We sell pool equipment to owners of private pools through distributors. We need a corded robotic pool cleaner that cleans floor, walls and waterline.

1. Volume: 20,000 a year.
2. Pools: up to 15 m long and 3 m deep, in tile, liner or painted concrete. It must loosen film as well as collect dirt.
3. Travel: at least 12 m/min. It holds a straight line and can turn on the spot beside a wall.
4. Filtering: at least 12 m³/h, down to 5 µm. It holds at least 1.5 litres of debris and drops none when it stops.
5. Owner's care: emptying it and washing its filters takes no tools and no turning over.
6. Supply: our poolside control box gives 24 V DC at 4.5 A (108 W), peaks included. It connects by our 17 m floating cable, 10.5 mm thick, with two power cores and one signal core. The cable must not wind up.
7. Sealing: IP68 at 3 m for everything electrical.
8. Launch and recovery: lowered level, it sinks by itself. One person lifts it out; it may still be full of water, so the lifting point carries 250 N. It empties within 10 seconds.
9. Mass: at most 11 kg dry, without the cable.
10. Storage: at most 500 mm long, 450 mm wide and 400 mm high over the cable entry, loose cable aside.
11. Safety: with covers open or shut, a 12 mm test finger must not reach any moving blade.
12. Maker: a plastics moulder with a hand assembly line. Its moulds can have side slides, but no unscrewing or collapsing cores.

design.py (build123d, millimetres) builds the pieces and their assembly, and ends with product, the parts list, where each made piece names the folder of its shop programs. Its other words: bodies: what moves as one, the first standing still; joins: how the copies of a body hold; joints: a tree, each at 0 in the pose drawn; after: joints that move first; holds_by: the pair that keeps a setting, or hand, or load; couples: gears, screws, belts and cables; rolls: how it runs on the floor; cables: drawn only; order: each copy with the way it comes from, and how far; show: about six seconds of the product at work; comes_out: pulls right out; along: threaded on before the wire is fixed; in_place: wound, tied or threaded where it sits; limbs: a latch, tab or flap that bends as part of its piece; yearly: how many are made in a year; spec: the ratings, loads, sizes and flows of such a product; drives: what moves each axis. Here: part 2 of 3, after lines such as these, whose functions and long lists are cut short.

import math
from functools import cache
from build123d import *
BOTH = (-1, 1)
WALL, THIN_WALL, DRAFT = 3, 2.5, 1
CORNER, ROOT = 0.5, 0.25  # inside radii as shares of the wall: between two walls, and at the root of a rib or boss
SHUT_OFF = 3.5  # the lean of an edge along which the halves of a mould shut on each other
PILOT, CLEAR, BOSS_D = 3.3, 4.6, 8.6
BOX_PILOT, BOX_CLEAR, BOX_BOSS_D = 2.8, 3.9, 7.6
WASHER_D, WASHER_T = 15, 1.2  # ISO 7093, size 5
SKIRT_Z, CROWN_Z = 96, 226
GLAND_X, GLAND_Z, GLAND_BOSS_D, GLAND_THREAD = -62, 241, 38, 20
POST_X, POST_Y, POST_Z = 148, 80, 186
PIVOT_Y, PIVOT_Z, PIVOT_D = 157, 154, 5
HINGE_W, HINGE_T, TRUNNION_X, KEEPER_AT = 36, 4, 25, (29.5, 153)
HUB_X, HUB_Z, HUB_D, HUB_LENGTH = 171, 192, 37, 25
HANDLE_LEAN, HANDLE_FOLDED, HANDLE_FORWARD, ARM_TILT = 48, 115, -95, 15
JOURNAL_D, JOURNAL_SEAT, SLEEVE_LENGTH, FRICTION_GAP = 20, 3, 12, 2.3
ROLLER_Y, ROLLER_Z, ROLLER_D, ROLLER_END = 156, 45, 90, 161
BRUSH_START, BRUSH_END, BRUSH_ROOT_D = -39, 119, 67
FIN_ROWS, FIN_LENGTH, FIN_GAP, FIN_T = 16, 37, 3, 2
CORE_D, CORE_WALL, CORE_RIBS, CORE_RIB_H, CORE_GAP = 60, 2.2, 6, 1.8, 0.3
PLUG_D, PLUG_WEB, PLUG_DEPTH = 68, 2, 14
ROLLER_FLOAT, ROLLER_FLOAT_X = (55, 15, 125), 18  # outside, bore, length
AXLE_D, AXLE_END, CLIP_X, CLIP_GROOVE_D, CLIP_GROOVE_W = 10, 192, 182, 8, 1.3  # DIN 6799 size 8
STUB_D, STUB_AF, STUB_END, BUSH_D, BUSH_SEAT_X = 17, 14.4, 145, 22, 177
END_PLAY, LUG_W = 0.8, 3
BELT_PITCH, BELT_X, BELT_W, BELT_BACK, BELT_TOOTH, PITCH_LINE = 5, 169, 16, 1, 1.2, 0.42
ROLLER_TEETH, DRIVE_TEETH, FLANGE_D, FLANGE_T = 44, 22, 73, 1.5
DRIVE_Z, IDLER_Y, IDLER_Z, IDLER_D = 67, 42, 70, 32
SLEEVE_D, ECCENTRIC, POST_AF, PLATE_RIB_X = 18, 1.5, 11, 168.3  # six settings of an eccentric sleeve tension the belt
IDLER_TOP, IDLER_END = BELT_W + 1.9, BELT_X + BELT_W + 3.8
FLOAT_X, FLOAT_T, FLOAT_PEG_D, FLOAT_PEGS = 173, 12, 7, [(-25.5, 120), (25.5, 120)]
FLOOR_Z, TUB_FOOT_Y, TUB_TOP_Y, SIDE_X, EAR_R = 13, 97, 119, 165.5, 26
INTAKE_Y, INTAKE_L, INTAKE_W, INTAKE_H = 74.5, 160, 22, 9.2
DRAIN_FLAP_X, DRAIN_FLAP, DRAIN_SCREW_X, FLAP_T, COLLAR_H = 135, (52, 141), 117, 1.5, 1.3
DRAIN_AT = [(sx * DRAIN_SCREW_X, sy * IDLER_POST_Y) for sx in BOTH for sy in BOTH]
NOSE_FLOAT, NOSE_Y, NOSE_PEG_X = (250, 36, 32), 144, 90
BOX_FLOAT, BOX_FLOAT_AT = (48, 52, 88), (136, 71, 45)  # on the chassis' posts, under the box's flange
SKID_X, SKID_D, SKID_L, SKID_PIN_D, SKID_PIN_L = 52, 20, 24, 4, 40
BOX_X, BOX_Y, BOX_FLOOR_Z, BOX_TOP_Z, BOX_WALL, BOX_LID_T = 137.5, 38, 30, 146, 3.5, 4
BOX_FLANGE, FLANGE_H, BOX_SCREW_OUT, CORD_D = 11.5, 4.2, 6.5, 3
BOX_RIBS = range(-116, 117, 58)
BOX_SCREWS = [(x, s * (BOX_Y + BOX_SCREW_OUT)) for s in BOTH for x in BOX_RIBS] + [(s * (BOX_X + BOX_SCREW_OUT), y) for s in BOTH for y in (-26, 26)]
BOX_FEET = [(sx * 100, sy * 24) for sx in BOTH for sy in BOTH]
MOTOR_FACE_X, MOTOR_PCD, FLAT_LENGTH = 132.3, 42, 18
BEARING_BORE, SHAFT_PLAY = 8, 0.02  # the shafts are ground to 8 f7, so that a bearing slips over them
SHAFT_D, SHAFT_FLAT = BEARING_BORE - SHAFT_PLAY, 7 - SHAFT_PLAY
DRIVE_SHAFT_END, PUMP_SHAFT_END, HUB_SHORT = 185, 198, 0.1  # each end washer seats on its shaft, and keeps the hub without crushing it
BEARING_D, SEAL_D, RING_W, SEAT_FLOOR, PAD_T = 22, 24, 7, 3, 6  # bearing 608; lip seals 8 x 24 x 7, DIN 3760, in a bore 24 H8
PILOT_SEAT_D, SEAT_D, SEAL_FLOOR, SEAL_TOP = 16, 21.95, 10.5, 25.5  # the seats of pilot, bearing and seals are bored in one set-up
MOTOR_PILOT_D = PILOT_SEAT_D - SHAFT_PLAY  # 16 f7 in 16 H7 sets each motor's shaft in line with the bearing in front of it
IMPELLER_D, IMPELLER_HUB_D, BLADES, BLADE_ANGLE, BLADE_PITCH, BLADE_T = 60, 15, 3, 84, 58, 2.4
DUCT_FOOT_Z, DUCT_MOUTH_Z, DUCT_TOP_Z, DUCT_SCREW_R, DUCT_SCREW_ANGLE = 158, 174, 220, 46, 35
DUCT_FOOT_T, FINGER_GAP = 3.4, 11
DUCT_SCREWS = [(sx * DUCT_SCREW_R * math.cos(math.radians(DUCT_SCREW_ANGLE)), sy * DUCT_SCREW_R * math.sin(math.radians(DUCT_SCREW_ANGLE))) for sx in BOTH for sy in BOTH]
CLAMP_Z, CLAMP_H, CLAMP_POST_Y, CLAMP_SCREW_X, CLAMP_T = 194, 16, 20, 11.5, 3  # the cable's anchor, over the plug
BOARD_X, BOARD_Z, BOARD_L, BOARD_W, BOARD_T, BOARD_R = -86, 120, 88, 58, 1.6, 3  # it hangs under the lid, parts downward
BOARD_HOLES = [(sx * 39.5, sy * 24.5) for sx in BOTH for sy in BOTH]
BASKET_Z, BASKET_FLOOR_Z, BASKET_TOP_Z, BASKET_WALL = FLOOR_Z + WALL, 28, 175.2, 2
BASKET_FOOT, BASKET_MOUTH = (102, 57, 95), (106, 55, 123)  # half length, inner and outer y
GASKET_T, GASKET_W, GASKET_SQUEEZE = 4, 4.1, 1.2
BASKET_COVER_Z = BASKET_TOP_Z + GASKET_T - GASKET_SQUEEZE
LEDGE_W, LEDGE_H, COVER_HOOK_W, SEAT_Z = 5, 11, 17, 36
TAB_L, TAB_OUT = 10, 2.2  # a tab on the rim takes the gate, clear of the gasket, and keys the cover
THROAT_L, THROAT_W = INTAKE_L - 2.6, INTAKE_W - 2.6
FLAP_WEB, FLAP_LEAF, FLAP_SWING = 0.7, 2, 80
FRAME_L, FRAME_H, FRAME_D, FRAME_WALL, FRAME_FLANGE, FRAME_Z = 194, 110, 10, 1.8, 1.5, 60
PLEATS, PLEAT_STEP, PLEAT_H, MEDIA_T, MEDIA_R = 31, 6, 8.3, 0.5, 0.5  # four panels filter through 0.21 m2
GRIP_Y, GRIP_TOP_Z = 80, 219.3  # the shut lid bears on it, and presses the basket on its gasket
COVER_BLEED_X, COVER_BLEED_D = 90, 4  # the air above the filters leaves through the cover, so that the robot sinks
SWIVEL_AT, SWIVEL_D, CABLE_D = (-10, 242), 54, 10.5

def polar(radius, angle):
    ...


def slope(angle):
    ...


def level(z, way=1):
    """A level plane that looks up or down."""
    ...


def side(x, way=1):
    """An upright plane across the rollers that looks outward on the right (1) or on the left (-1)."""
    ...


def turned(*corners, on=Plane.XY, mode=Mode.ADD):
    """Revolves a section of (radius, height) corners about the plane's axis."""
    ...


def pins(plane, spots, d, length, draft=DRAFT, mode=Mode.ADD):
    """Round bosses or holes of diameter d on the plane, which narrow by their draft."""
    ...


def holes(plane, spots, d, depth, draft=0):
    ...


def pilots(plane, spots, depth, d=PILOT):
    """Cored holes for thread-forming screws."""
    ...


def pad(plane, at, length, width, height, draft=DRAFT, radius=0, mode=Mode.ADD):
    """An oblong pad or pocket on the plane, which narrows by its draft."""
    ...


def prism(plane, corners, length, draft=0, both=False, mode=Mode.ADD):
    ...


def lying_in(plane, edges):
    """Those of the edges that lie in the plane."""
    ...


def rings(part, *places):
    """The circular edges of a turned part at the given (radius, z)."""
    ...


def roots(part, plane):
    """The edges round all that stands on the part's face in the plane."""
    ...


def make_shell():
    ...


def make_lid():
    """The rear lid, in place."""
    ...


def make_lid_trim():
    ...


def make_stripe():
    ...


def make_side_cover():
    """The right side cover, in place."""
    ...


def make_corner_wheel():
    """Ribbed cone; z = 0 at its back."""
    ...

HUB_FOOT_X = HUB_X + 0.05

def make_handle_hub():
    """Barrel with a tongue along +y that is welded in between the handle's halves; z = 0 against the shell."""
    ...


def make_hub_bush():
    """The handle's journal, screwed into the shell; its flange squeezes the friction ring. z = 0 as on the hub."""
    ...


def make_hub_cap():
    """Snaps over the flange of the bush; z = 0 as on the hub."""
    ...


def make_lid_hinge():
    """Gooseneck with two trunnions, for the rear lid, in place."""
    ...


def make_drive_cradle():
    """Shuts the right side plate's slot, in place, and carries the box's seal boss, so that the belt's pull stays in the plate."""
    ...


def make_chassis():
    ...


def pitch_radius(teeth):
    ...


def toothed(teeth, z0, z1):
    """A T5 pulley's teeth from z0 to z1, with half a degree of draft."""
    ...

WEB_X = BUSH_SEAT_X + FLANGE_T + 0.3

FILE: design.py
def make_roller_pulley():
    """z = 0 at the belt's inner edge. Its stub runs in the bush and drives the roller by a hexagon."""
    web, end, neck = WEB_X - BELT_X, STUB_END - BELT_X, ROLLER_END + END_PLAY - BELT_X
    rim, bore, top = pitch_radius(ROLLER_TEETH) - 4.6, AXLE_D / 2 + 0.15, BELT_W + 0.4
    with BuildPart() as pulley:
        add(toothed(ROLLER_TEETH, -0.2, top))
        pins(level(-0.2 - FLANGE_T), [(0, 0)], FLANGE_D, FLANGE_T, 0)
        turned((0, -2), (rim + 0.2, -2), (rim, web), (0, web), mode=Mode.SUBTRACT)
        turned((0, web + WALL), (rim - 0.05, web + WALL), (rim + 0.05, top), (0, top), mode=Mode.SUBTRACT)
        turned((0, neck), (STUB_D / 2 - 0.5, neck), (STUB_D / 2 - 0.15, neck + 0.4), (STUB_D / 2, web), (0, web))
        fillet(rings(pulley, (rim, web), (rim - 0.05, web + WALL)), CORNER * WALL)
        fillet(rings(pulley, (STUB_D / 2, web)), ROOT * WALL)  # within the bush's lead-in
        with BuildSketch(level(neck, -1)):
            RegularPolygon(STUB_AF / 2, 6, major_radius=False)
        extrude(amount=neck - end, taper=0.5)
        turned((0, end), (bore + 0.4, end), (bore, end + 0.4), (bore + 0.3, web + WALL), (0, web + WALL), mode=Mode.SUBTRACT)
    return pulley.part


def make_pulley_flange():
    """Welded into the rim of a roller pulley; z = 0 on the rim."""
    rim = pitch_radius(ROLLER_TEETH) - 4.6
    with BuildPart() as flange:
        turned((rim - 2, -2), (rim - 0.4, -2), (rim - 0.02, -1.4), (rim - 0.02, 0), (FLANGE_D / 2 - 1.5, 0), (FLANGE_D / 2, 0.4), (FLANGE_D / 2, FLANGE_T), (rim - 2.1, FLANGE_T))
    return flange.part


def d_hole(z, depth, play, draft=0):
    """A hole from z for the flatted end of a motor shaft."""
    with BuildSketch(level(z)) as outline:
        Circle((SHAFT_D + play) / 2)
        with Locations((SHAFT_FLAT - SHAFT_D / 2 + play / 2 + 2, 0)):
            Rectangle(4, SHAFT_D, mode=Mode.SUBTRACT)
    return extrude(outline.sketch, depth, taper=-draft, mode=Mode.SUBTRACT)


PULLEY_PLAY = 0.03


def make_drive_pulley(stock=0):
    """Of metal, since the shaft's flat would crush a plastic hub; z = 0 at the belt's inner edge."""
    foot, top = DRIVE_SHAFT_END - FLAT_LENGTH - BELT_X, BELT_W + 0.2
    rim = pitch_radius(DRIVE_TEETH) - 4.4
    with BuildPart() as pulley:
        add(toothed(DRIVE_TEETH, -0.2, top))
        pins(level(foot), [(0, 0)], 2 * rim + 13, -0.2 - foot, 0)
        turned((7.1, foot + WALL), (rim - 0.2, foot + WALL), (rim + 0.1, top), (6.9, top), mode=Mode.SUBTRACT)
        holes(level(foot + FLAT_LENGTH - HUB_SHORT), [(0, 0)], 2 * rim - 2, 1)
        d_hole(foot, FLAT_LENGTH + 1, PULLEY_PLAY - 2 * stock)  # broached, so that the hub bears along its whole length
    return pulley.part


def make_idler():
    """z = 0 at the belt's inner edge; the flange keeps the belt in."""
    r, bore, top = IDLER_D / 2, SLEEVE_D / 2 + 0.2, IDLER_TOP
    with BuildPart() as idler:
        turned((bore + 0.4, -0.4), (bore + 2.2, -0.4), (bore + 2.4, top - 2.5), (r - 2.4, top - 2.5), (r - 2.2, -0.4), (r - 0.15, -0.4), (r, BELT_W + 0.4), (r + 2, BELT_W + 0.6), (r + 2, top), (bore + 0.17, top), (bore, 0))
    return idler.part


def make_idler_sleeve():
    """The idler's journal; its hexagon lies off centre toward -x. z = 0 as on the idler."""
    foot, neck, top = PLATE_RIB_X - BELT_X, IDLER_TOP + 0.3, IDLER_END - 0.1 - BELT_X
    with BuildPart() as journal:
        turned((0, foot), (SLEEVE_D / 2 - 0.3, foot), (SLEEVE_D / 2, foot + 0.3), (SLEEVE_D / 2 + 0.17, neck), (12, neck), (12, top), (0, top))
        with BuildSketch(level(foot)):
            with Locations((-ECCENTRIC, 0)):
                RegularPolygon(POST_AF / 2 + 0.08, 6, major_radius=False)
        extrude(amount=top - foot, taper=0.5, mode=Mode.SUBTRACT)
    return journal.part


def make_roller_bush():
    """z = 0 under the flange."""
    length, bore = BUSH_SEAT_X - ROLLER_END - END_PLAY, STUB_D / 2 + 0.15
    with BuildPart() as bush:
        turned((bore + 0.4, FLANGE_T), (BUSH_D / 2 + 2.6, FLANGE_T), (BUSH_D / 2 + 2.6, 0), (BUSH_D / 2 + 0.08, 0), (BUSH_D / 2 - 0.05, 0.6 - length), (BUSH_D / 2 - 0.5, -length), (bore - 0.15, -length), (bore, FLANGE_T - 0.4))
        pad(level(0, -1), (0, -BUSH_D / 2 - 0.8), LUG_W, 3, LUG_W)  # keeps it from turning
    return bush.part


CORE_BORE, CORE_L = CORE_D / 2 - CORE_WALL, ROLLER_END - PLUG_WEB - 1
CORE_DRAINS = [polar(18, angle) for angle in (60, 180, 300)]  # the core floods and drains through these


def make_end_plug():
    """Cemented into the core; its rim is the foam's shoulder. z = 0 on its outer face, the core above."""
    length, seat, top = ROLLER_END - STUB_END + 1, CORE_BORE - 0.04, PLUG_WEB + PLUG_DEPTH
    with BuildPart() as plug:
        turned((0, 0), (PLUG_D / 2, 0), (PLUG_D / 2, PLUG_WEB), (seat, PLUG_WEB), (seat - 0.13, top - 0.6), (seat - 0.6, top), (seat - 2.2, top), (seat - 2.4, PLUG_WEB), (0, PLUG_WEB))
        pins(level(PLUG_WEB), [(0, 0)], STUB_AF + 6.6, length - PLUG_WEB)
        fillet(rings(plug, (seat - 2.4, PLUG_WEB), (STUB_AF / 2 + 3.3, PLUG_WEB)), CORNER * PLUG_WEB)
        fillet(rings(plug, (seat, PLUG_WEB)), ROOT * PLUG_WEB)  # within the core's lead-in
        with BuildPart():
            for angle in range(30, 180, 60):
                pad(level(PLUG_WEB / 2).rotated((0, 0, angle)), (0, 0), 2 * seat - 3, 1.6, PLUG_DEPTH - 3, 0.5)
        fillet(plug.edges(Select.NEW), ROOT * PLUG_WEB)
        holes(Plane.XY, CORE_DRAINS, 10, PLUG_WEB)
        with BuildSketch():
            RegularPolygon(STUB_AF / 2 + 0.04, 6, major_radius=False)
        extrude(amount=length, taper=0.5, mode=Mode.SUBTRACT)
    return plug.part


def ribbed(d):
    """The section of a core of diameter d, with the ribs that key foam and brush."""
    with BuildSketch() as section:
        Circle(d / 2)
        with PolarLocations(d / 2 + CORE_RIB_H, CORE_RIBS):
            Polygon((0, -0.8), (0, 0.8), (-3, 3.2), (-3, -3.2), align=None)
    return section.sketch


def make_roller_core():
    """Half of a roller; z = 0 at its open end. Its closed end runs on the axle, against the other half."""
    bore, nose, floor = AXLE_D / 2 + 0.15, ROLLER_END - PLUG_WEB - CORE_GAP / 2, CORE_L - THIN_WALL
    with BuildPart() as core:
        extrude(ribbed(CORE_D), CORE_L)
        turned((CORE_D / 2 - 0.8, CORE_L), (CORE_D, CORE_L), (CORE_D, CORE_L - 0.8 - CORE_D / 2), mode=Mode.SUBTRACT)
        turned((0, 0), (CORE_BORE + 0.5, 0), (CORE_BORE, 0.5), (CORE_BORE - floor * slope(0.55), floor), (0, floor), mode=Mode.SUBTRACT)
        turned((0, nose - PLUG_DEPTH), (bore + 2.5, nose - PLUG_DEPTH), (bore + 2.7, CORE_L), (bore + 2.6, nose), (0, nose))
        fillet(lying_in(level(floor), core.edges()), CORNER * CORE_WALL)
        turned((0, nose), (bore + 0.4, nose), (bore, nose - 0.4), (bore + 0.13, nose - PLUG_DEPTH + 0.5), (bore + 0.6, nose - PLUG_DEPTH), (0, nose - PLUG_DEPTH), mode=Mode.SUBTRACT)
        holes(level(floor), CORE_DRAINS, 10, THIN_WALL)
    return core.part


def sleeve(outside, inside, length):
    with BuildPart() as tube:
        with BuildSketch():
            Circle(outside / 2)
            Circle(inside / 2, mode=Mode.SUBTRACT)
        extrude(amount=length)
    return tube.part


FOAM_END = ROLLER_END - PLUG_WEB
FOAM_BORE, BRUSH_BORE = CORE_D - 2, CORE_D - 1.5  # both are stretched over the core's ribs; the foam's sizes are those of wet PVA


def make_roller_float():
    return sleeve(*ROLLER_FLOAT)


def make_long_foam():
    return sleeve(ROLLER_D, FOAM_BORE, FOAM_END + BRUSH_START)


def make_short_foam():
    return sleeve(ROLLER_D, FOAM_BORE, FOAM_END - BRUSH_END)


def brush(end):
    """Rows of short fins from the roller's middle, at z = 0, to a foam; every other row is set off by half a fin."""
    root, tip, step, start = BRUSH_ROOT_D / 2, ROLLER_D / 2, FIN_LENGTH + FIN_GAP, 0.5
    with BuildPart() as fins:
        pins(level(start), [(0, 0)], BRUSH_ROOT_D, end - start, 0)
        extrude(ribbed(BRUSH_BORE), end, mode=Mode.SUBTRACT)
        for offset in (0, 1):
            for k in range(-offset, math.ceil(end / step)):
                foot = (k + offset / 2) * step + FIN_GAP / 2
                with BuildSketch(level(max(foot, start))):
                    with PolarLocations(0, FIN_ROWS // 2, start_angle=offset * 360 / FIN_ROWS):
                        Polygon((root - 0.5, -FIN_T / 2 - 0.2), (tip, -FIN_T / 2 + 0.2), (tip, FIN_T / 2 - 0.2), (root - 0.5, FIN_T / 2 + 0.2), align=None)
                extrude(amount=min(foot + FIN_LENGTH, end) - max(foot, start))
    return fins.part


def make_brush():
    return brush(BRUSH_END)


def make_short_brush():
    return brush(-BRUSH_START)


def make_axle():
    r = AXLE_D / 2
    half = [(r, CLIP_X), (CLIP_GROOVE_D / 2, CLIP_X), (CLIP_GROOVE_D / 2, CLIP_X + CLIP_GROOVE_W), (r, CLIP_X + CLIP_GROOVE_W), (r, AXLE_END - 1), (r - 1, AXLE_END), (0, AXLE_END)]
    with BuildPart() as axle:
        turned(*[(x, -z) for x, z in half[::-1]], *half)
    return axle.part


def make_drain_roller():
    r, bore, half = SKID_D / 2, SKID_PIN_D / 2 + 0.15, SKID_L / 2
    quarter = [(r, 0), (r - 0.15, half - 1), (r - 1, half - 0.4), (r - 2, half - 0.4), (r - 2.3, 1.2), (bore + 2.1, 1.2), (bore + 1.9, half), (bore + 0.12, half), (bore, 0)]
    with BuildPart() as roller:
        turned(*quarter, *[(x, -z) for x, z in quarter[-2:0:-1]])
    return roller.part


DRAIN_FLAP_HOLES = [(x - DRAIN_FLAP_X, y) for x, y in DRAIN_AT if x > 0]
DRAIN_HOLE_D, NOSE_HOLE_D, POST_HOLE_D = BOSS_D - 0.9, BOSS_D - 0.2, 17  # a little under what they sit on


def make_drain_flap():
    """Fixed along its -x edge: the suction shuts it, and the water's weight opens it like a door."""
    with BuildPart() as flap:
        pad(Plane.XY, (0, 0), *DRAIN_FLAP, FLAP_T, 0, 3)
        holes(Plane.XY, DRAIN_FLAP_HOLES, DRAIN_HOLE_D, FLAP_T)
    return flap.part


def make_nose_float():
    """All floats together leave 2.5 N of weight under water, which the jet's 7 N hold on a wall; they lie low, so that their lift doesn't peel the robot off."""
    with BuildPart() as foam:
        Box(*NOSE_FLOAT, align=(Align.CENTER, Align.CENTER, Align.MIN))
        holes(Plane.XY, [(s * NOSE_PEG_X, 0) for s in BOTH], NOSE_HOLE_D, NOSE_FLOAT[2])
    return foam.part


def float_outline():
    foot = IDLER_Z + IDLER_D / 2 + 6  # clear of the idlers' flanges at any setting
    return [(-98, foot), (98, foot), (98, 118), (52, 147), (0, 156), (-52, 147), (-98, 118)]


def make_float():
    with BuildPart() as foam:
        prism(Plane.XY, float_outline(), FLOAT_T)
        holes(Plane.XY, FLOAT_PEGS, FLOAT_PEG_D, FLOAT_T)
    return foam.part


POST_HOLE_AT = (POST_X - BOX_FLOAT_AT[0], POST_Y - BOX_FLOAT_AT[1])


def make_box_float():
    with BuildPart() as foam:
        Box(*BOX_FLOAT)
        holes(level(-BOX_FLOAT[2] / 2), [POST_HOLE_AT], POST_HOLE_D, BOX_FLOAT[2])
    return foam.part


def seal_boss(on, stock):
    """Boss for a motor's pilot, a ball bearing and two lip seals, with lead-ins for bearing and seals; the plane is the motor's face. stock: what is left for boring."""
    pilot, seat, seal = (d / 2 - stock for d in (PILOT_SEAT_D, SEAT_D, SEAL_D))
    turned((0, 1), (SEAL_D / 2 + 2.9, 1), (SEAL_D / 2 + 3.2, 3), (SEAL_D / 2 + 2.8, SEAL_TOP - 0.5), (SEAL_D / 2 + 2.3, SEAL_TOP), (0, SEAL_TOP), on=on)
    turned((0, -2), (pilot, -2), (pilot, SEAT_FLOOR), (seat, SEAT_FLOOR), (seat, SEAL_FLOOR - 0.5 - stock), (SEAT_D / 2 + 0.5, SEAL_FLOOR), (seal - stock / 2, SEAL_FLOOR),
           (seal, SEAL_TOP - 1 - 2 * stock), (SEAL_D / 2 + 0.5, SEAL_TOP), (0, SEAL_TOP), on=on, mode=Mode.SUBTRACT)


MOTOR_SCREWS = [polar(MOTOR_PCD / 2, a) for a in (45, 135, 225, 315)]
BOX_DRAFT, LAND_T, LAND_W, LAND_H = 0.8, 1.2, 46.4, 54
DRIVE_FACES = [side(MOTOR_FACE_X, s).shift_origin((s * MOTOR_FACE_X, 0, DRIVE_Z)) for s in BOTH]


def cord_track(width):
    """The path of the box's sealing cord, as a band."""
    with BuildSketch() as band:
        for grow, mode in ((width / 2, Mode.ADD), (-width / 2, Mode.SUBTRACT)):
            RectangleRounded(2 * (BOX_X + grow), 2 * (BOX_Y + grow), 10 + grow, mode=mode)
    return band.sketch


def box_form(depth=0, land=0):
    """The solid form of the box, or what lies depth under its surface; land: how much shorter it is at each end."""
    with BuildPart() as form:
        pad(level(BOX_TOP_Z, -1), (0, 0), 2 * (BOX_X - depth - land), 2 * (BOX_Y - depth), BOX_TOP_Z - BOX_FLOOR_Z - depth, BOX_DRAFT, 10 - depth)
        fillet(lying_in(level(BOX_FLOOR_Z + depth), form.edges()), (1 + CORNER) * BOX_WALL - depth)
    return form.part


def make_motor_box(stock=0):
    rim, depth = level(BOX_TOP_Z, -1), BOX_TOP_Z - BOX_FLOOR_Z
    floor_top = BOX_FLOOR_Z + BOX_WALL
    with BuildPart() as box:
        add(box_form())
        with BuildPart():  # ribs against the water's pressure, and under the flange's screws
            for x in BOX_RIBS:
                pad(rim, (x, 0), 3.2, 2 * (BOX_Y + BOX_SCREW_OUT) - 2, depth - 2 * BOX_WALL, 0.5)
        fillet([edge for edge in box.edges(Select.NEW) if edge.length > depth / 2], ROOT * BOX_WALL)
        with BuildPart() as flange:
            pad(rim, (0, 0), 2 * (BOX_X + BOX_FLANGE), 2 * (BOX_Y + BOX_FLANGE), FLANGE_H, radius=14)
            add(box_form())
            fillet(roots(flange, rim.offset(FLANGE_H)), CORNER * BOX_WALL)
        pins(rim, BOX_SCREWS, BOX_BOSS_D, 12)
        pins(level(BOX_FLOOR_Z, -1), BOX_FEET, BOSS_D + 0.4, BOX_FLOOR_Z - FLOOR_Z - WALL)
        fillet(roots(box, level(BOX_FLOOR_Z)), ROOT * BOX_WALL)
        add(box_form(BOX_WALL), mode=Mode.SUBTRACT)
        for s, face in zip(BOTH, DRIVE_FACES):  # a land on the drafted wall is milled upright, and sets each gearmotor square
            wall = Plane((s * (BOX_X - BOX_WALL - LAND_T), 0, BOX_TOP_Z), (0, s, 0), (s, 0, -slope(BOX_DRAFT)))
            foot, head = floor_top - 1 - BOX_TOP_Z, DRIVE_Z + LAND_H / 2 - 1 - BOX_TOP_Z
            with BuildPart():
                prism(wall, [(-LAND_W / 2, foot), (LAND_W / 2, foot), (LAND_W / 2 - 1, head), (1 - LAND_W / 2, head)], LAND_T + 1, both=True)
                add(box_form(BOX_WALL, LAND_T), mode=Mode.SUBTRACT)
            if not stock:
                pad(face.reverse(), (0, 0), LAND_W + 1, LAND_H, 3, 0, mode=Mode.SUBTRACT)
            seal_boss(face, stock)
            fillet(roots(box, wall.offset((BOX_WALL + LAND_T) * math.cos(math.radians(BOX_DRAFT)))), ROOT * BOX_WALL)
            pins(face.offset(1), MOTOR_SCREWS, 10.4, PAD_T - 1)
            holes(face.offset(-2), MOTOR_SCREWS, 4.3, PAD_T + 2)
        extrude(level(BOX_TOP_Z) * cord_track(CORD_D + 0.9), 0.77 * CORD_D, dir=(0, 0, -1), mode=Mode.SUBTRACT)
        fillet(lying_in(rim.offset(0.77 * CORD_D), box.edges()), 0.5)
        pilots(rim, BOX_SCREWS, 10.2, BOX_PILOT)
        pilots(level(FLOOR_Z + WALL), BOX_FEET, 14)
    return box.part


CLAMP_POSTS = [(GLAND_X, s * CLAMP_POST_Y) for s in BOTH]
BOARD_POSTS = [(BOARD_X + x, y) for x, y in BOARD_HOLES]


def make_box_lid(stock=0):
    """z = 0 on the box's rim."""
    top = level(BOX_LID_T)
    with BuildPart() as lid:
        pad(Plane.XY, (0, 0), 2 * (BOX_X + BOX_FLANGE), 2 * (BOX_Y + BOX_FLANGE), BOX_LID_T, radius=14)
        pad(top, (0, 0), 2 * BOX_X + 2, 2 * BOX_Y + 2, 5, radius=11)
        pad(top, (0, 0), 2 * BOX_X - 3, 2 * BOX_Y - 3, 5, -DRAFT, 8.5, Mode.SUBTRACT)
        for x in (-105, 65, 100):
            pad(top, (x, 0), 2.4, 2 * BOX_Y - 1, 4)
        pad(level(0, -1), (0, 0), 2 * (BOX_X - BOX_WALL) - 0.6, 2 * (BOX_Y - BOX_WALL) - 0.6, 2, 10, 6.2)
        pad(level(0, -1), (0, 0), 2 * (BOX_X - BOX_WALL) - 4.4, 2 * (BOX_Y - BOX_WALL) - 4.4, 2, -DRAFT, 4.3, Mode.SUBTRACT)
        seal_boss(Plane.XY, stock)
        pins(top, DUCT_SCREWS, BOSS_D, DUCT_FOOT_Z - BOX_TOP_Z - BOX_LID_T)
        pilots(level(DUCT_FOOT_Z - BOX_TOP_Z, -1), DUCT_SCREWS, 10.4)
        height, drop = CLAMP_Z - BOX_TOP_Z, BOX_TOP_Z - BOARD_Z
        pins(top, CLAMP_POSTS, 10, height - BOX_LID_T, 0.6)
        holes(Plane.XY, CLAMP_POSTS, 5.4, height - 15.5, 0.6)
        pilots(level(height, -1), CLAMP_POSTS, 13)
        pins(level(-drop), BOARD_POSTS, 6.6, drop, -0.6)
        pilots(level(-drop), BOARD_POSTS, 9.5, 2.3)
        holes(level(BOX_LID_T, -1), BOARD_POSTS, 3.4, BOX_LID_T + drop - 12, 0.6)
        holes(Plane.XY, MOTOR_SCREWS, 4.3, BOX_LID_T)
        holes(Plane.XY, BOX_SCREWS, BOX_CLEAR, BOX_LID_T, -0.5)
        holes(Plane.XY, [(GLAND_X, 0)], 16.2, BOX_LID_T, -0.5)
    return lid.part


def make_cable_clamp():
    """One of two like halves that grip the cable by three teeth and stand on the lid's posts; the cable runs along z, the half lies toward +y."""
    face, r = Plane((0, 0, CLAMP_H / 2), (-1, 0, 0), (0, 1, 0)), CABLE_D / 2
    with BuildPart() as barrel:
        pins(Plane.XY, [(0, 0)], CABLE_D + 5, CLAMP_H, 0)
        pad(face, (0, 0), CABLE_D + 7, CLAMP_H - 0.1, CABLE_D, mode=Mode.INTERSECT)
    with BuildPart() as webs:
        for s in BOTH:
            pad(face, (s * 5.6, 0), 2.2, CLAMP_H - 1, CLAMP_POST_Y + 5, 0.6)
        prism(side(0), [(1, 1), (CLAMP_POST_Y + 4, 1), (r, CLAMP_H - 2), (1, CLAMP_H - 2)], 8, both=True, mode=Mode.INTERSECT)
    with BuildPart() as clamp:
        pad(face, (0, 0), 2 * CLAMP_SCREW_X + 9, CLAMP_H, CLAMP_T)
        pad(face, (0, (CLAMP_T - CLAMP_H) / 2), 15, CLAMP_T + 2 * CLAMP_POST_Y * slope(0.55), CLAMP_POST_Y + 6, 0.55)
        add([barrel.part, webs.part])
        pins(face, [(-CLAMP_SCREW_X, 0)], BOX_BOSS_D, 12)
        prism(level(-1), [(-CLEAR / 2, CLAMP_POST_Y - CLEAR / 2), (CLEAR / 2, CLAMP_POST_Y - CLEAR / 2), (CLEAR / 2 + 0.1, CLAMP_POST_Y + 7), (-CLEAR / 2 - 0.1, CLAMP_POST_Y + 7)], CLAMP_T + 2, mode=Mode.SUBTRACT)
        teeth = [corner for z in (4, 8, 12) for corner in ((r, z - 1), (r - 0.6, z - 0.3), (r - 0.6, z + 0.3), (r, z + 1))]
        turned((0, -1), (r, -1), *teeth, (r, CLAMP_H), (0, CLAMP_H), mode=Mode.SUBTRACT)
        pilots(face, [(-CLAMP_SCREW_X, 0)], 12, BOX_PILOT)
        holes(face, [(CLAMP_SCREW_X, 0)], BOX_CLEAR, CLAMP_T)
    return clamp.part


def blade_sections():
    """Radial sections of one blade. It is left-handed, and throws the water up as it turns anticlockwise from above."""
    sections = []
    for k in range(7):
        angle = BLADE_ANGLE * k / 6
        z = 1 + BLADE_PITCH * angle / 360
        r0, r1 = IMPELLER_HUB_D / 2 - 1, IMPELLER_D / 2
        corners = [(r0, z - 0.4), (r1, z + 0.3), (r1, z + BLADE_T - 0.3), (r0, z + BLADE_T + 0.4)]
        sections.append(Wire.make_polygon([(*polar(r, -angle), h) for r, h in corners]))
    return sections


def make_impeller():
    with BuildPart() as impeller:
        with PolarLocations(0, BLADES):
            add(Solid.make_loft(blade_sections()))
        pins(level(0), [(0, 0)], IMPELLER_HUB_D, FLAT_LENGTH - HUB_SHORT, 0.5)
        for z, depth, draft in ((8, -8, 0.6), (8, 2, 0), (10, 8, 0.6)):  # 0.08 tight at its waist, and within 0.05 a side of the shaft at both mouths
            d_hole(z, depth, -0.08, draft)
    return impeller.part


DUCT_R = IMPELLER_D / 2 + 1
DUCT_OUTSIDE = [(DUCT_R + 2.1, DUCT_TOP_Z), (DUCT_R + 2.8, DUCT_MOUTH_Z + 7), (DUCT_R + 7.6, DUCT_MOUTH_Z + 1), (DUCT_R + 8.4, DUCT_FOOT_Z + DUCT_FOOT_T), (DUCT_SCREW_R + 5, DUCT_FOOT_Z + DUCT_FOOT_T), (DUCT_SCREW_R + 5, DUCT_FOOT_Z)]


def make_duct():
    """Bell-mouthed tube round the impeller on four legs, in place. The ring between its feet keeps a finger out."""
    with BuildPart() as duct:
        turned(*DUCT_OUTSIDE, (DUCT_R + 5.9, DUCT_FOOT_Z), (DUCT_R + 5.2, DUCT_MOUTH_Z), (DUCT_R + 0.3, DUCT_MOUTH_Z + 6), (DUCT_R - 0.4, DUCT_TOP_Z))
        fillet(rings(duct, DUCT_OUTSIDE[3]), CORNER * THIN_WALL)
        fillet(rings(duct, DUCT_OUTSIDE[1], (DUCT_R + 5.2, DUCT_MOUTH_Z)), THIN_WALL)
        fillet(rings(duct, DUCT_OUTSIDE[2], (DUCT_R + 0.3, DUCT_MOUTH_Z + 6)), 2 * THIN_WALL)
        for middle, half in ((0, DUCT_SCREW_ANGLE - 8), (180, DUCT_SCREW_ANGLE - 8), (90, 82 - DUCT_SCREW_ANGLE), (270, 82 - DUCT_SCREW_ANGLE)):
            prism(level(DUCT_FOOT_Z), [polar(10, middle), polar(80, middle - half), polar(90, middle), polar(80, middle + half)], DUCT_FOOT_T + FINGER_GAP, 2, mode=Mode.SUBTRACT)
        turned((DUCT_R + 8.7, DUCT_FOOT_Z), (DUCT_R + 12.9, DUCT_FOOT_Z), (DUCT_R + 13, DUCT_FOOT_Z + DUCT_FOOT_T), (DUCT_R + 8.6, DUCT_FOOT_Z + DUCT_FOOT_T))
        holes(level(DUCT_FOOT_Z), DUCT_SCREWS, CLEAR, 4)
    return duct.part


def basket_plan(z, depth=0):
    """Half length, inner and outer y of the rear basket at height z, depth inside its walls."""
    share = (z - BASKET_FLOOR_Z) / (BASKET_TOP_Z - BASKET_FLOOR_Z)
    half, inner, outer = (a + (b - a) * share for a, b in zip(BASKET_FOOT, BASKET_MOUTH))
    return half - depth, inner + depth, outer - depth


def basket_form(depth, z0, z1):
    rings = []
    for z in (z0, z1):
        half, inner, outer = basket_plan(z, depth)
        rings.append(Wire(Plane((0, (inner + outer) / 2, z)) * Wire.make_rect(2 * half, outer - inner).fillet_2d(5.5 - depth, Wire.make_rect(2 * half, outer - inner).vertices())))
    return Solid.make_loft(rings, ruled=True)


def basket_face(way):
    """The inside of the basket's inner (-1) or outer (1) wall, from the foot of its filter; y runs up it, z into the basket."""
    foot, top = (Vector(0, basket_plan(z, BASKET_WALL)[1 + (way > 0)], z) for z in (FRAME_Z, BASKET_TOP_Z))
    return Plane(foot, (way, 0, 0), Vector(way, 0, 0).cross(top - foot))


def on_frame(way, up, deep):
    """(y, z) of a place on a filter frame, up from its foot and deep from the wall."""
    spot = basket_face(way).from_local_coords((0, up, deep))
    return spot.Y, spot.Z


WINDOW_W, WINDOW_H, WINDOW_BAR, WINDOW_FOOT, WINDOWS = 43, 48, 4, 5, 4
FRAME_SEAT_X = FRAME_L / 2 - 5
MOUTH_Y = (BASKET_MOUTH[1] + BASKET_MOUTH[2]) / 2
MOUTH_L, MOUTH_W = 2 * BASKET_MOUTH[0], BASKET_MOUTH[2] - BASKET_MOUTH[1]

def make_basket():
    """The rear basket, in place: its skirt stands over the intake's collar, and its flap shuts on a raised seat."""
    half, floor_top = BASKET_MOUTH[0], BASKET_FLOOR_Z + BASKET_WALL
    with BuildPart() as seats:  # each filter frame stands on two ribs, behind their toes
        for way in BOTH:
            (y0, z0), (y1, z1) = on_frame(way, 0, -1), on_frame(way, 0, FRAME_D + 0.1)
            wall, toe = basket_plan(floor_top, 1)[1 + (way > 0)], y1 - way * 3.5
            corners = [(wall, floor_top - 1), (y0, z0), (y1, z1), (y1 - way * 0.1, z1 + 4), (y1 - way * 1.5, z1 + 8), (toe, z1 + 8), (toe - way * 0.6, floor_top - 1)]
            for s in BOTH:
                prism(side(s * FRAME_SEAT_X), corners, 2, both=True)
        with BuildPart(mode=Mode.INTERSECT):
            for s in BOTH:
                pad(level(floor_top - 1), (s * FRAME_SEAT_X, INTAKE_Y), 2.3, 80, 50, 0.6)
    with BuildPart() as guides:  # and between two ribs on the end walls
        for way in BOTH:
            for s in BOTH:
                pad(level(floor_top - 1), (s * (FRAME_L / 2 + 3), on_frame(way, 0, FRAME_D / 2)[0]), 6, 2.3, FRAME_Z - floor_top + 21, 0.6)
        prism(Plane.XZ, [(-FRAME_L / 2, FRAME_Z + 8), (FRAME_L / 2, FRAME_Z + 8), (half, FRAME_Z + 24), (-half, FRAME_Z + 24)], 200, both=True, mode=Mode.SUBTRACT)
        add(basket_form(1, BASKET_FLOOR_Z, BASKET_TOP_Z), mode=Mode.INTERSECT)
    with BuildPart() as basket:
        add(basket_form(0, BASKET_FLOOR_Z, BASKET_TOP_Z))
        with BuildPart():  # ribs on the windows' bars carry the filter's pressure
            for way in BOTH:
                rib = [(basket_plan(z)[1 + (way > 0)] + way * rise, z) for z, rise in ((40, -0.5), (40, 1), (56, 3), (150, 3), (168, 1), (168, -0.5))]
                for k in (-1, 0, 1):
                    prism(side(k * (WINDOW_W + WINDOW_BAR)), rib, 1.1, both=True)
        fillet([edge for edge in basket.edges(Select.NEW) if edge.length > WINDOW_H], ROOT * BASKET_WALL)
        pad(level(BASKET_TOP_Z, -1), (0, -MOUTH_Y), 2 * (half + LEDGE_W), 20, BASKET_WALL, 0)
        pad(level(BASKET_TOP_Z, -1), (0, -BASKET_MOUTH[2]), TAB_L, 2 * TAB_OUT, BASKET_WALL, 0)
        for s in BOTH:
            pad(level(BASKET_TOP_Z, -1), (s * (half + LEDGE_W - 1), -MOUTH_Y), BASKET_WALL, 20, LEDGE_H)
        add(basket_form(BASKET_WALL, floor_top, BASKET_TOP_Z + 1), mode=Mode.SUBTRACT)
        fillet(lying_in(level(floor_top), basket.edges()), CORNER * BASKET_WALL)
        pad(level(BASKET_Z), (0, INTAKE_Y), INTAKE_L + 10, INTAKE_W + 10, BASKET_FLOOR_Z - BASKET_Z, -DRAFT, 7.5)
        fillet(roots(basket, level(BASKET_FLOOR_Z)), CORNER * BASKET_WALL)
        pad(level(BASKET_Z), (0, INTAKE_Y), INTAKE_L + 6.2, INTAKE_W + 6.2, BASKET_FLOOR_Z - BASKET_Z, radius=5.6, mode=Mode.SUBTRACT)
        fillet(basket.faces().sort_by_distance((0, INTAKE_Y, BASKET_FLOOR_Z))[0].edges(), ROOT * BASKET_WALL)
        chamfer(roots(basket, level(BASKET_Z)), 0.6)  # leads it over the collar, and clears the collar's root
        pad(level(SEAT_Z, -1), (0, -INTAKE_Y), THROAT_L + 4, THROAT_W + 4, SEAT_Z - floor_top, -DRAFT, 3.5)
        fillet(roots(basket, level(floor_top)), ROOT * BASKET_WALL)
        add(seats.part)
        fillet([edge for edge in basket.edges(Select.NEW) if edge.length > 2 * BASKET_WALL], ROOT * BASKET_WALL)
        add(guides.part)
        pad(level(SEAT_Z, -1), (0, -INTAKE_Y), THROAT_L, THROAT_W, SEAT_Z - BASKET_FLOOR_Z, -0.6, 1.5, Mode.SUBTRACT)
        for way in BOTH:
            y = basket_face(way).origin.Y - way * 2
            with BuildSketch(Plane((0, y, FRAME_Z), (-way, 0, 0), (0, way, 0))):
                with Locations((0, WINDOW_FOOT + WINDOW_H + WINDOW_BAR / 2 - 0.5)):
                    with GridLocations(WINDOW_W + WINDOW_BAR, WINDOW_H + WINDOW_BAR - 1, WINDOWS, 2):
                        RectangleRounded(WINDOW_W - 0.4, WINDOW_H - 1.4, 2)
            extrude(amount=35, taper=-0.6, mode=Mode.SUBTRACT)
    return basket.part


def cover_hook_taper(mode):
    """The room between the sides of the cover's hooks, which narrow toward their barbs."""
    return pad(level(BASKET_COVER_Z + 1, -1), (0, -MOUTH_Y), 2 * MOUTH_L, COVER_HOOK_W, 2 * LEDGE_H, SHUT_OFF, mode=mode)


def make_basket_cover():
    """In place on the rear basket: its skirt holds the rim in, two hooks draw it onto its gasket, and two ribs wedge the filter frames."""
    top, down, end, under = level(BASKET_COVER_Z), level(BASKET_COVER_Z, -1), BASKET_MOUTH[0] + LEDGE_W, BASKET_TOP_Z - LEDGE_H - 0.05
    with BuildPart() as grip:  # it stiffens the cover from hook to hook
        pad(top.offset(BASKET_WALL), (0, GRIP_Y), MOUTH_L, 2.7, GRIP_TOP_Z - BASKET_COVER_Z - BASKET_WALL, 0.6)
        prism(Plane.XZ, [(s * x, z) for s in BOTH for x, z in ((MOUTH_L / 2, BASKET_COVER_Z), (MOUTH_L / 2 - 1, BASKET_COVER_Z + 8), (30, GRIP_TOP_Z))[::-s]], 200, both=True, mode=Mode.INTERSECT)
    with BuildPart() as cover:
        pad(down, (0, -MOUTH_Y), MOUTH_L + 4.4, MOUTH_W + 4.4, 8, radius=7.7)
        pad(down, (0, -MOUTH_Y), MOUTH_L + 0.4, MOUTH_W + 0.4, 8, -DRAFT, 5.7, Mode.SUBTRACT)
        pad(top, (0, MOUTH_Y), MOUTH_L + 4.4, MOUTH_W + 4.4, BASKET_WALL, 0, 7.7)
        fillet(lying_in(top, cover.faces().sort_by_distance((0, MOUTH_Y, BASKET_COVER_Z))[0].edges()), CORNER * BASKET_WALL)
        pad(down, (0, -MOUTH_Y), 2 * end, 21, 8, -DRAFT, mode=Mode.SUBTRACT)
        pad(down, (0, -BASKET_MOUTH[2]), TAB_L + 2, 4 * TAB_OUT, 8, -DRAFT, mode=Mode.SUBTRACT)
        pad(top, (0, MOUTH_Y), 2 * end + 4, 28, BASKET_WALL, 0, 3)
        add(grip.part)
        fillet(roots(cover, top.offset(BASKET_WALL)), CORNER * BASKET_WALL)
        flanks = []
        for way in BOTH:
            (y0, z0), (y1, z1) = on_frame(way, FRAME_H + 0.2, GASKET_W), on_frame(way, FRAME_H + 0.2, FRAME_D + 0.1)
            y2, z2 = on_frame(way, FRAME_H - 4, FRAME_D + 0.1)
            flanks += [(y0 + way * 0.2, BASKET_COVER_Z + 1), (y0, z0), (y1, z1), (y2, z2), (y2 - way * 3, BASKET_COVER_Z - 16)][::-way]
        for s in BOTH:
            with BuildPart():
                pad(down, (s * FRAME_SEAT_X * 0.75, -MOUTH_Y), 1.8, MOUTH_W, 20, 0.6)
                prism(side(0), flanks, MOUTH_L / 2, both=True, mode=Mode.INTERSECT)
        fillet(roots(cover, top), ROOT * BASKET_WALL)
        for s in BOTH:
            pad(top, (s * (end - 0.85), MOUTH_Y), 2.4, 18, BASKET_WALL, 0, mode=Mode.SUBTRACT)
            hook = [(end + 0.36, BASKET_COVER_Z + 0.5), (end + 0.2, under), (end - 0.7, under), (end - 0.7, under - 0.6), (end + 0.5, under - 3), (end + 1.7, under - 3), (end + 2, BASKET_COVER_Z + 0.5)]
            with BuildPart():
                prism(Plane.XZ.offset(-MOUTH_Y), [(s * x, z) for x, z in hook], COVER_HOOK_W, both=True)
                cover_hook_taper(Mode.INTERSECT)
        holes(top, [(s * COVER_BLEED_X, MOUTH_Y) for s in BOTH], COVER_BLEED_D, BASKET_WALL, -DRAFT)
    return cover.part


COVER_GASKET, INTAKE_GASKET = (MOUTH_L, MOUTH_W, 5.5), (INTAKE_L + 5.6, INTAKE_W + 5.6, 5.5)  # length, width, corner


def gasket(length, width, corner):
    """A ring of closed-cell sponge, as thick as it is cut."""
    with BuildPart() as ring:
        pad(Plane.XY, (0, 0), length, width, GASKET_T, 0, corner)
        pad(Plane.XY, (0, 0), length - 2 * GASKET_W, width - 2 * GASKET_W, GASKET_T, 0, corner - GASKET_W, Mode.SUBTRACT)
    return ring.part


def make_cover_gasket():
    return gasket(*COVER_GASKET)


def make_intake_gasket():
    return gasket(*INTAKE_GASKET)


def make_filter_frame():
    """The pleats are potted in it; z = 0 on the face that the water presses against the basket's wall."""
    with BuildPart() as frame:
        pad(level(FRAME_D, -1), (0, 0), FRAME_L, FRAME_H, FRAME_D, 0.6, 2)
        pad(level(FRAME_FLANGE), (0, 0), FRAME_L - 2 * FRAME_WALL - 0.2, FRAME_H - 2 * FRAME_WALL - 0.2, FRAME_D, -0.6, 0, Mode.SUBTRACT)
        pad(Plane.XY, (0, 0), FRAME_L - 10, FRAME_H - 10, FRAME_FLANGE, 0, 2, Mode.SUBTRACT)
    return frame.part


MEDIA_L, MEDIA_H = FRAME_L - 2 * FRAME_WALL - 0.4, FRAME_H - 2 * FRAME_WALL - 0.3
FOLD_R = MEDIA_R + MEDIA_T
FOLD_SPAN = math.hypot(PLEAT_STEP / 2, PLEAT_H - 2 * FOLD_R)  # from the axis of one fold to the next
FLANK_ANGLE = math.degrees(math.acos(PLEAT_STEP / 2 / FOLD_SPAN) + math.asin((FOLD_R + MEDIA_R) / FOLD_SPAN))


def pleat_line(valley_r, crest_r):
    """The edges of one face of the medium, from one flat tail to the other."""
    edges, at = [], Vector(-MEDIA_L / 2, FOLD_R - valley_r)
    for k in range(2 * PLEATS + 1):
        way, r = (1, crest_r) if k % 2 else (-1, valley_r)
        axis = Vector((k - PLEATS) * PLEAT_STEP / 2, PLEAT_H - FOLD_R if k % 2 else FOLD_R)
        first, last = -FLANK_ANGLE * (k > 0), FLANK_ANGLE * (k < 2 * PLEATS)
        fold = [axis + Vector(*polar(r, way * (90 - angle))) for angle in (first, (first + last) / 2, last)]
        edges += [Edge.make_line(at, fold[0]), Edge.make_three_point_arc(*fold)]
        at = fold[2]
    return edges + [Edge.make_line(at, (MEDIA_L / 2, at.Y))]


def make_filter_panel():
    """Pleated medium; the pleats run along y."""
    lower, upper = pleat_line(FOLD_R, MEDIA_R), pleat_line(MEDIA_R, FOLD_R)
    ends = [Edge.make_line((s * MEDIA_L / 2, 0), (s * MEDIA_L / 2, MEDIA_T)) for s in BOTH]
    with BuildPart() as panel:
        with BuildSketch(Plane.XZ.offset(-MEDIA_H / 2)):
            add(Face(Wire(lower + upper + ends)))
        extrude(amount=MEDIA_H)
    return panel.part


FLAP_L, FLAP_HINGE_Y = THROAT_L + 4, INTAKE_Y - THROAT_W / 2


def flap_section():
    """(y, z) from the flap's hinge: a foot that is bonded into the groove between seat and wall, a thin web, and a stiff leaf."""
    wall, foot = basket_plan(SEAT_Z, BASKET_WALL)[1] - FLAP_HINGE_Y - 0.1, BASKET_FLOOR_Z + BASKET_WALL - SEAT_Z
    return [(wall, FLAP_LEAF), (wall, foot + 1), (wall + 0.8, foot), (-2.7, foot), (-1.9, foot + 1), (-1.9, 0), (THROAT_W + 2, 0), (THROAT_W + 2, FLAP_LEAF), (3.3, FLAP_LEAF), (2, FLAP_WEB), (-1.9, FLAP_WEB), (-2.7, FLAP_LEAF)]


def make_intake_flap():
    """Its web bends under 0.2 kPa; the leaf swings to the inner wall, under the filter, and leaves the whole throat open."""
    with BuildPart() as flap:
        prism(side(0), flap_section(), FLAP_L / 2, both=True)
    return flap.part


def make_board():
    with BuildPart() as board:
        pad(Plane.XY, (0, 0), BOARD_L, BOARD_W, BOARD_T, 0, BOARD_R)
        holes(Plane.XY, BOARD_HOLES, 3.2, BOARD_T)
    return board.part


# Bought parts, to their catalogue sizes


def pan_screw(d, length, head_d, head_h, pointed=True):
    """Cross-recessed pan head screw: thread-forming ISO 7049, or metric ISO 7045."""
    tip = [(0.1 * d, -length), (d / 2, 0.8 * d - length)] if pointed else [(d / 2 - 0.45, -length), (d / 2, 0.45 - length)]
    with BuildPart() as screw:
        turned((0, -length), *tip, (d / 2, 0), (head_d / 2, 0), (head_d / 2, 0.55 * head_h), (0.33 * head_d, head_h), (0, head_h))
        for angle in (0, 90):
            prism(Plane.XZ.rotated((0, 0, angle)), [(-0.55 * d, head_h), (-0.15 * d, 0.3 * head_h), (0.15 * d, 0.3 * head_h), (0.55 * d, head_h)], 0.11 * d, both=True, mode=Mode.SUBTRACT)
    return screw.part


def make_e_clip():
    """DIN 6799 size 8; it opens toward +x."""
    with BuildPart() as clip:
        with BuildSketch():
            Circle(8)
            Circle(CLIP_GROOVE_D / 2, mode=Mode.SUBTRACT)
            Polygon((0, -3.3), (3, -3.3), (9, -4), (9, 4), (3, 3.3), (0, 3.3), align=None, mode=Mode.SUBTRACT)
        extrude(amount=1)
    return clip.part


def make_dowel():
    with BuildPart() as dowel:
        Cylinder(SKID_PIN_D / 2, SKID_PIN_L, align=(Align.CENTER, Align.CENTER, Align.MIN))
        chamfer(dowel.edges().filter_by(GeomType.CIRCLE), 0.3)
    return dowel.part


def make_lip_seal():
    """DIN 3760 AS 8 x 24 x 7, with the standard's press allowance."""
    shaft, r = SHAFT_D / 2, SEAL_D / 2 + 0.1
    with BuildPart() as seal:
        turned((shaft + 1, 0), (r, 0), (r, RING_W), (r - 1.6, RING_W), (r - 1.6, 1.6), (shaft + 2.4, 1.6), (shaft + 2.2, 5.6), (shaft + 0.8, 5.6), (shaft, 4.4))
    return seal.part


def make_friction_ring():
    """O-ring 20 x 3."""
    with BuildPart() as ring:
        Torus(JOURNAL_D / 2 + 1.5, 1.5)
    return ring.part


def make_box_cord():
    """An O-ring of 3 mm cord, as it lies in its groove."""
    with BuildSketch() as track:
        RectangleRounded(2 * BOX_X, 2 * BOX_Y, 10)
    path = track.sketch.wire()
    with BuildPart() as cord:
        with BuildSketch(Plane(path @ 0, z_dir=path % 0)):
            Circle(CORD_D / 2)
        sweep(path=path)
    return cord.part


def stepped(steps, edge=0.0):
    """Corners of (diameter, length) steps that follow each other down from z = 0."""
    corners, z = [], 0
    for d, length in steps:
        corners += [(d / 2 - edge, z), (d / 2, z - edge), (d / 2, z - length + edge), (d / 2 - edge, z - length)]
        z -= length
    return [(0, 0), *[c for c, before in zip(corners, [None] + corners) if c != before], (0, z)]


def motor_case(outside, room):
    """A motor's housing behind its face at z = 0, with a pilot and four M4 holes."""
    with BuildPart() as case:
        turned(*stepped(outside, 0.8))
        pins(Plane.XY, [(0, 0)], MOTOR_PILOT_D, 2, 0)
        chamfer(rings(case, (MOTOR_PILOT_D / 2, 2)), 0.5)
        turned(*stepped(room), mode=Mode.SUBTRACT)
        holes(Plane.XY, [(0, 0)], SHAFT_D + 0.1, 2)
        holes(level(0, -1), MOTOR_SCREWS, 4, 8)
    return case.part


def motor_shaft(length, inside):
    """What turns in the housing, and its stainless shaft with a flat and an M4 hole."""
    with BuildPart() as shaft:
        turned(*stepped(inside))
        turned((0, 0), (SHAFT_D / 2, 0), (SHAFT_D / 2, length - 0.5), (SHAFT_D / 2 - 0.5, length), (0, length))
        pad(level(length - FLAT_LENGTH), (SHAFT_FLAT - SHAFT_D / 2 + 2, 0), 4, SHAFT_D, FLAT_LENGTH, 0, mode=Mode.SUBTRACT)
        holes(level(length, -1), [(0, 0)], 4, 11)
    return shaft.part


GEARMOTOR, GEARMOTOR_ROOM = [(52, 36), (50, 50), (38, 9)], [(SHAFT_D + 0.1, 11), (41, 8.4)]
OUTPUT_CARRIER = [(SHAFT_D, 11.2), (40, 8)]
PUMP_MOTOR, PUMP_ROOM = [(63, 10), (62, 76), (63, 10), (26, 5)], [(SHAFT_D + 0.1, 11), (39, 76), (SHAFT_D + 0.1, 10)]
ARMATURE = [(SHAFT_D, 11.2), (32, 9), (38, 44), (32, 9), (20, 13.6), (SHAFT_D, 9.6)]
GLAND_BODY, GLAND_H, GLAND_BEND_R, GLAND_LEANS = 27, 93, 150, 35


def on_spiral(length):
    """A place along the gland's spiral, which the cable bends toward +x."""
    return Pos(GLAND_BEND_R, 0, GLAND_BODY) * Rot(0, math.degrees(length / GLAND_BEND_R), 0) * Pos(-GLAND_BEND_R, 0, 0)


def make_strain_relief():
    """Spiral cable gland M20 x 1.5; z = 0 on the boss."""
    turns, pitch = 7, 8.4
    with BuildPart() as gland:
        for z, height, across in ((0, 4.5, 26), (5.5, 14, 25.5)):
            with BuildSketch(level(z)):
                RegularPolygon(across / 2, 6, major_radius=False, rotation=10 - GLAND_LEANS)
                Circle(across / 2 + 1.4, mode=Mode.INTERSECT)
            extrude(amount=height)
        turned((0, -11), (GLAND_THREAD / 2, -11), (GLAND_THREAD / 2, 0.5), (12, 0.5), (12, 19), (12.6, 19.5), (12.3, GLAND_BODY - 2), (11.4, GLAND_BODY), (0, GLAND_BODY))
        for k in range(turns):
            r, place = 12.3 - 0.4 * k, on_spiral(k * pitch)
            with Locations(place * Pos(0, 0, 5.6) * Rot(0, -7 if k < turns - 1 else 0, 0)):
                Cylinder(r, 4)
            pad(Plane(place * Pos(0, 0, -2.4) * Rot(0, 0, 180 * k + 30)), (r - 2.2, 0), 3.6, 6, 7.8, 0)
        pins(Plane(on_spiral(GLAND_H - GLAND_BODY - 11)), [(0, 0)], 19.2, 11, 1.5)
        holes(level(-11), [(0, 0)], CABLE_D, GLAND_BODY + 11)
        for k in range(turns + 1):
            holes(Plane(on_spiral(k * pitch - 1)), [(0, 0)], 17 - 0.5 * k, pitch + 1)
    return gland.part


def lock_nut(d, across, height):
    with BuildPart() as nut:
        with BuildSketch():
            RegularPolygon(across / 2, 6, major_radius=False)
            Circle(d / 2, mode=Mode.SUBTRACT)
        extrude(amount=height)
    return nut.part


def make_socket():
    """Panel socket M12, T-coded, IEC 61076-2-111; z = 0 on the lid, its gasket under the flange."""
    with BuildPart() as socket:
        turned((0, -14), (8, -14), (8, 0), (11, 0), (11, 3), (6, 3), (6, 13), (4.2, 13), (4.2, 4), (0, 4))
        pins(level(-14, -1), [polar(4, a) for a in (0, 120, 240)], 2, 4, 0)
    return socket.part


def make_plug():
    """The floating cable's potted M12 plug, slim enough to pass the gland's hole and nut; z = 0 as on the socket."""
    with BuildPart() as plug:
        turned((0, 4.2), (4.1, 4.2), (4.1, 13), (6, 13), (6, 4), (9, 4), (9, 17), (8, 18), (8, 36), (7, 42), (CABLE_D / 2 + 0.1, 42), (CABLE_D / 2 + 0.1, 30), (0, 30))
    return plug.part


def make_swivel_body():
    r = SWIVEL_D / 2
    with BuildPart() as body:
        turned((8.1, -14), (0, -14), (0, -40), (CABLE_D / 2 + 0.1, -40), (CABLE_D / 2 + 0.1, -55), (8, -55), (r - 2, -34), (r, -26), (r, -1), (r - 1, 0), (8.1, 0))
    return body.part


def make_swivel_rotor():
    r = SWIVEL_D / 2 - 1
    with BuildPart() as rotor:
        turned((0, -13.8), (8, -13.8), (8, 0.3), (r, 0.3), (r, 14), (8, 36), (CABLE_D / 2 + 0.1, 36), (CABLE_D / 2 + 0.1, 24), (0, 24))
    return rotor.part


def belt_wheels():
    """(y, z, radius of the belt's toothed face) of what a belt runs round, clockwise; a negative radius bears on its back."""
    roller, drive, idler = pitch_radius(ROLLER_TEETH) - PITCH_LINE, pitch_radius(DRIVE_TEETH) - PITCH_LINE, -IDLER_D / 2 - BELT_BACK
    return [(-ROLLER_Y, ROLLER_Z, roller), (-IDLER_Y, IDLER_Z, idler), (0, DRIVE_Z, drive), (IDLER_Y, IDLER_Z, idler), (ROLLER_Y, ROLLER_Z, roller)]


def belt_spans():
    """For each wheel, the outward normal of the straight span that leaves it."""
    wheels, ways = belt_wheels(), []
    for (y0, z0, r0), (y1, z1, r1) in zip(wheels, wheels[1:] + wheels[:1]):
        angle = math.atan2(z1 - z0, y1 - y0) + math.acos((r0 - r1) / math.hypot(y1 - y0, z1 - z0))
        ways.append(Vector(math.cos(angle), math.sin(angle)))
    return wheels, ways


def belt_line(out):
    """The closed line that lies out beyond the belt's toothed face."""
    wheels, ways = belt_spans()
    edges = []
    for k, ((y, z, r), way) in enumerate(zip(wheels, ways)):
        y1, z1, r1 = wheels[(k + 1) % len(wheels)]
        before = ways[k - 1]
        arrive, leave = (Vector(y, z) + w * (r + out) for w in (before, way))
        edges += [Edge.make_tangent_arc(arrive, (before.Y, -before.X), leave), Edge.make_line(leave, Vector(y1, z1) + way * (r1 + out))]
    return Wire(edges)


def make_belt():
    """Endless T5 belt; the teeth that lie in the pulleys' grooves are left off"""
    wheels, ways = belt_spans()
    with BuildPart() as loop:
        with BuildSketch():
            add(Face(belt_line(BELT_BACK), [belt_line(0)]))
            teeth = []
            for (y0, z0, r0), (y1, z1, r1), way in zip(wheels, wheels[1:] + wheels[:1], ways):
                start, end = Vector(y0, z0) + way * r0, Vector(y1, z1) + way * r1
                along, free = (end - start).normalized(), [math.sqrt(2.6 * r) + 2 if r > 0 else 2 for r in (r0, r1)]
                for k in range(int(((end - start).length - sum(free)) / BELT_PITCH) + 1):
                    teeth.append(Location(start + along * (free[0] + k * BELT_PITCH), math.degrees(math.atan2(along.Y, along.X))))
            with Locations(*teeth):
                Polygon((-1.4, 0.2), (-0.9, -BELT_TOOTH), (0.9, -BELT_TOOTH), (1.4, 0.2), align=None)
        extrude(amount=BELT_W, dir=(0, 0, 1))
    return loop.part


def axial(x, y, z, way=1):
    """A place whose z axis points along the rollers."""
    return Location(Plane((x, y, z), (0, way, 0), (way, 0, 0)))


def under(x, y, z):
    """A place whose z axis points down."""
    return Pos(x, y, z) * Rot(180, 0, 0)


ENDS = [Rot(0, 0, 180), Rot(0, 0, 0)]  # front and rear, or left and right
ROLLERS = [-ROLLER_Y, ROLLER_Y]
CORNERS = [(y, s) for y in ROLLERS for s in BOTH]
IDLERS = [(k * IDLER_Y, s) for s in BOTH for k in BOTH]
KEEPERS = [(sx * KEEPER_AT[0], sy * KEEPER_AT[1], PIVOT_Z - PIVOT_D / 2 - 0.2) for sy in BOTH for sx in BOTH]
SKID_KEEPERS = [(s * SKID_X + k * (SKID_PIN_L / 2 + 4), 0, FLOOR_Z) for s in BOTH for k in BOTH]
MOTOR_FACES = [*(face.location for face in DRIVE_FACES), Pos(0, 0, BOX_TOP_Z)]  # left, right, pump
SHAFT_ENDS = [*(axial(s * DRIVE_SHAFT_END, 0, DRIVE_Z, s) for s in BOTH), Pos(0, 0, PUMP_SHAFT_END)]
SCREW_SEATS = [[face * Pos(*spot, t) for spot in MOTOR_SCREWS] for face, t in zip(MOTOR_FACES, (PAD_T, PAD_T, BOX_LID_T))]
BOARD = under(BOARD_X, 0, BOARD_Z)
CLAMPS = [Pos(GLAND_X, 0, CLAMP_Z) * end for end in ENDS]
FRAMES = [end * basket_face(way).location * Pos(0, FRAME_H / 2, 0) for end in ENDS for way in BOTH]
BOX_FLOATS = [end * Pos(BOX_FLOAT_AT[0], s * BOX_FLOAT_AT[1], BOX_FLOAT_AT[2] + BOX_FLOAT[2] / 2) * Rot(180 * (s < 0), 0, 0) for end in ENDS for s in BOTH]
HANDLE = Pos(0, 0, HUB_Z) * Rot(-HANDLE_LEAN, 0, 0)
HUBS = [axial(s * HUB_FOOT_X, 0, HUB_Z, s) for s in BOTH]
GLAND = Pos(GLAND_X, 0, GLAND_Z) * Rot(0, 0, GLAND_LEANS)
FLOAT_SCREWS = [(sx * NOSE_PEG_X, sy * NOSE_Y, SKIRT_Z + WALL + NOSE_FLOAT[2]) for sy in BOTH for sx in BOTH]
SWIVEL = axial(*SWIVEL_AT, SWIVEL_D / 2 + 1, -1)

if __name__ == "__main__":
    lid, trim, stripe, hinge, cover, wheel = make_lid(), make_lid_trim(), make_stripe(), make_lid_hinge(), make_side_cover(), make_corner_wheel()
    hub, hub_bush, cap, friction_ring = make_handle_hub(), make_hub_bush(), make_hub_cap(), make_friction_ring()
    pulley, flange, idler, bush, axle, clip = make_roller_pulley(), make_pulley_flange(), make_idler(), make_roller_bush(), make_axle(), make_e_clip()
    end_plug, core, roller_float, short_brush = make_end_plug(), make_roller_core(), make_roller_float(), make_short_brush()
    long_foam, short_foam, long_brush, foam_float = make_long_foam(), make_short_foam(), make_brush(), make_float()
    basket, basket_cover, panel, intake_flap = make_basket(), make_basket_cover(), make_filter_panel(), make_intake_flap()
    drain_roller, dowel, drain_flap, nose_float = make_drain_roller(), make_dowel(), make_drain_flap(), make_nose_float()
    idler_sleeve, box_float, belt, drive_pulley, cradle = make_idler_sleeve(), make_box_float(), make_belt(), make_drive_pulley(), make_drive_cradle()
    frame, cover_gasket, intake_gasket, clamp = make_filter_frame(), make_cover_gasket(), make_intake_gasket(), make_cable_clamp()
    gearmotor, gearmotor_shaft = motor_case(GEARMOTOR, GEARMOTOR_ROOM), motor_shaft(DRIVE_SHAFT_END - MOTOR_FACE_X, OUTPUT_CARRIER)
    screw_13, screw_16 = pan_screw(4.2, 13, 8, 3.4), pan_screw(4.2, 16, 8, 3.4)
    box_screw, board_screw, machine_screw = pan_screw(3.5, 13, 6.6, 2.8), pan_screw(2.9, 9.5, 5.5, 2.4), pan_screw(4, 10, 8, 3.1, False)
    washer, shaft_washer, seal_washer = sleeve(WASHER_D, 5.3, WASHER_T), sleeve(12, 4.3, 1), sleeve(9, 4.1, 1)
    axle_washer, long_screw = sleeve(20, 10.5, 2), pan_screw(4, 14, 8, 3.1, False)
    inner_ring, outer_ring, lip_seal = sleeve(12.5, BEARING_BORE, RING_W), sleeve(BEARING_D, 12.7, RING_W), make_lip_seal()
    assembly = Compound(children=[
        Pos() * make_chassis(),  # Chassis-1
        Pos() * make_shell(),  # Shell-1
        *[end * stripe for end in ENDS],  # Stripe
        *[end * lid for end in ENDS],  # Lid
        *[end * trim for end in ENDS],  # Lid trim
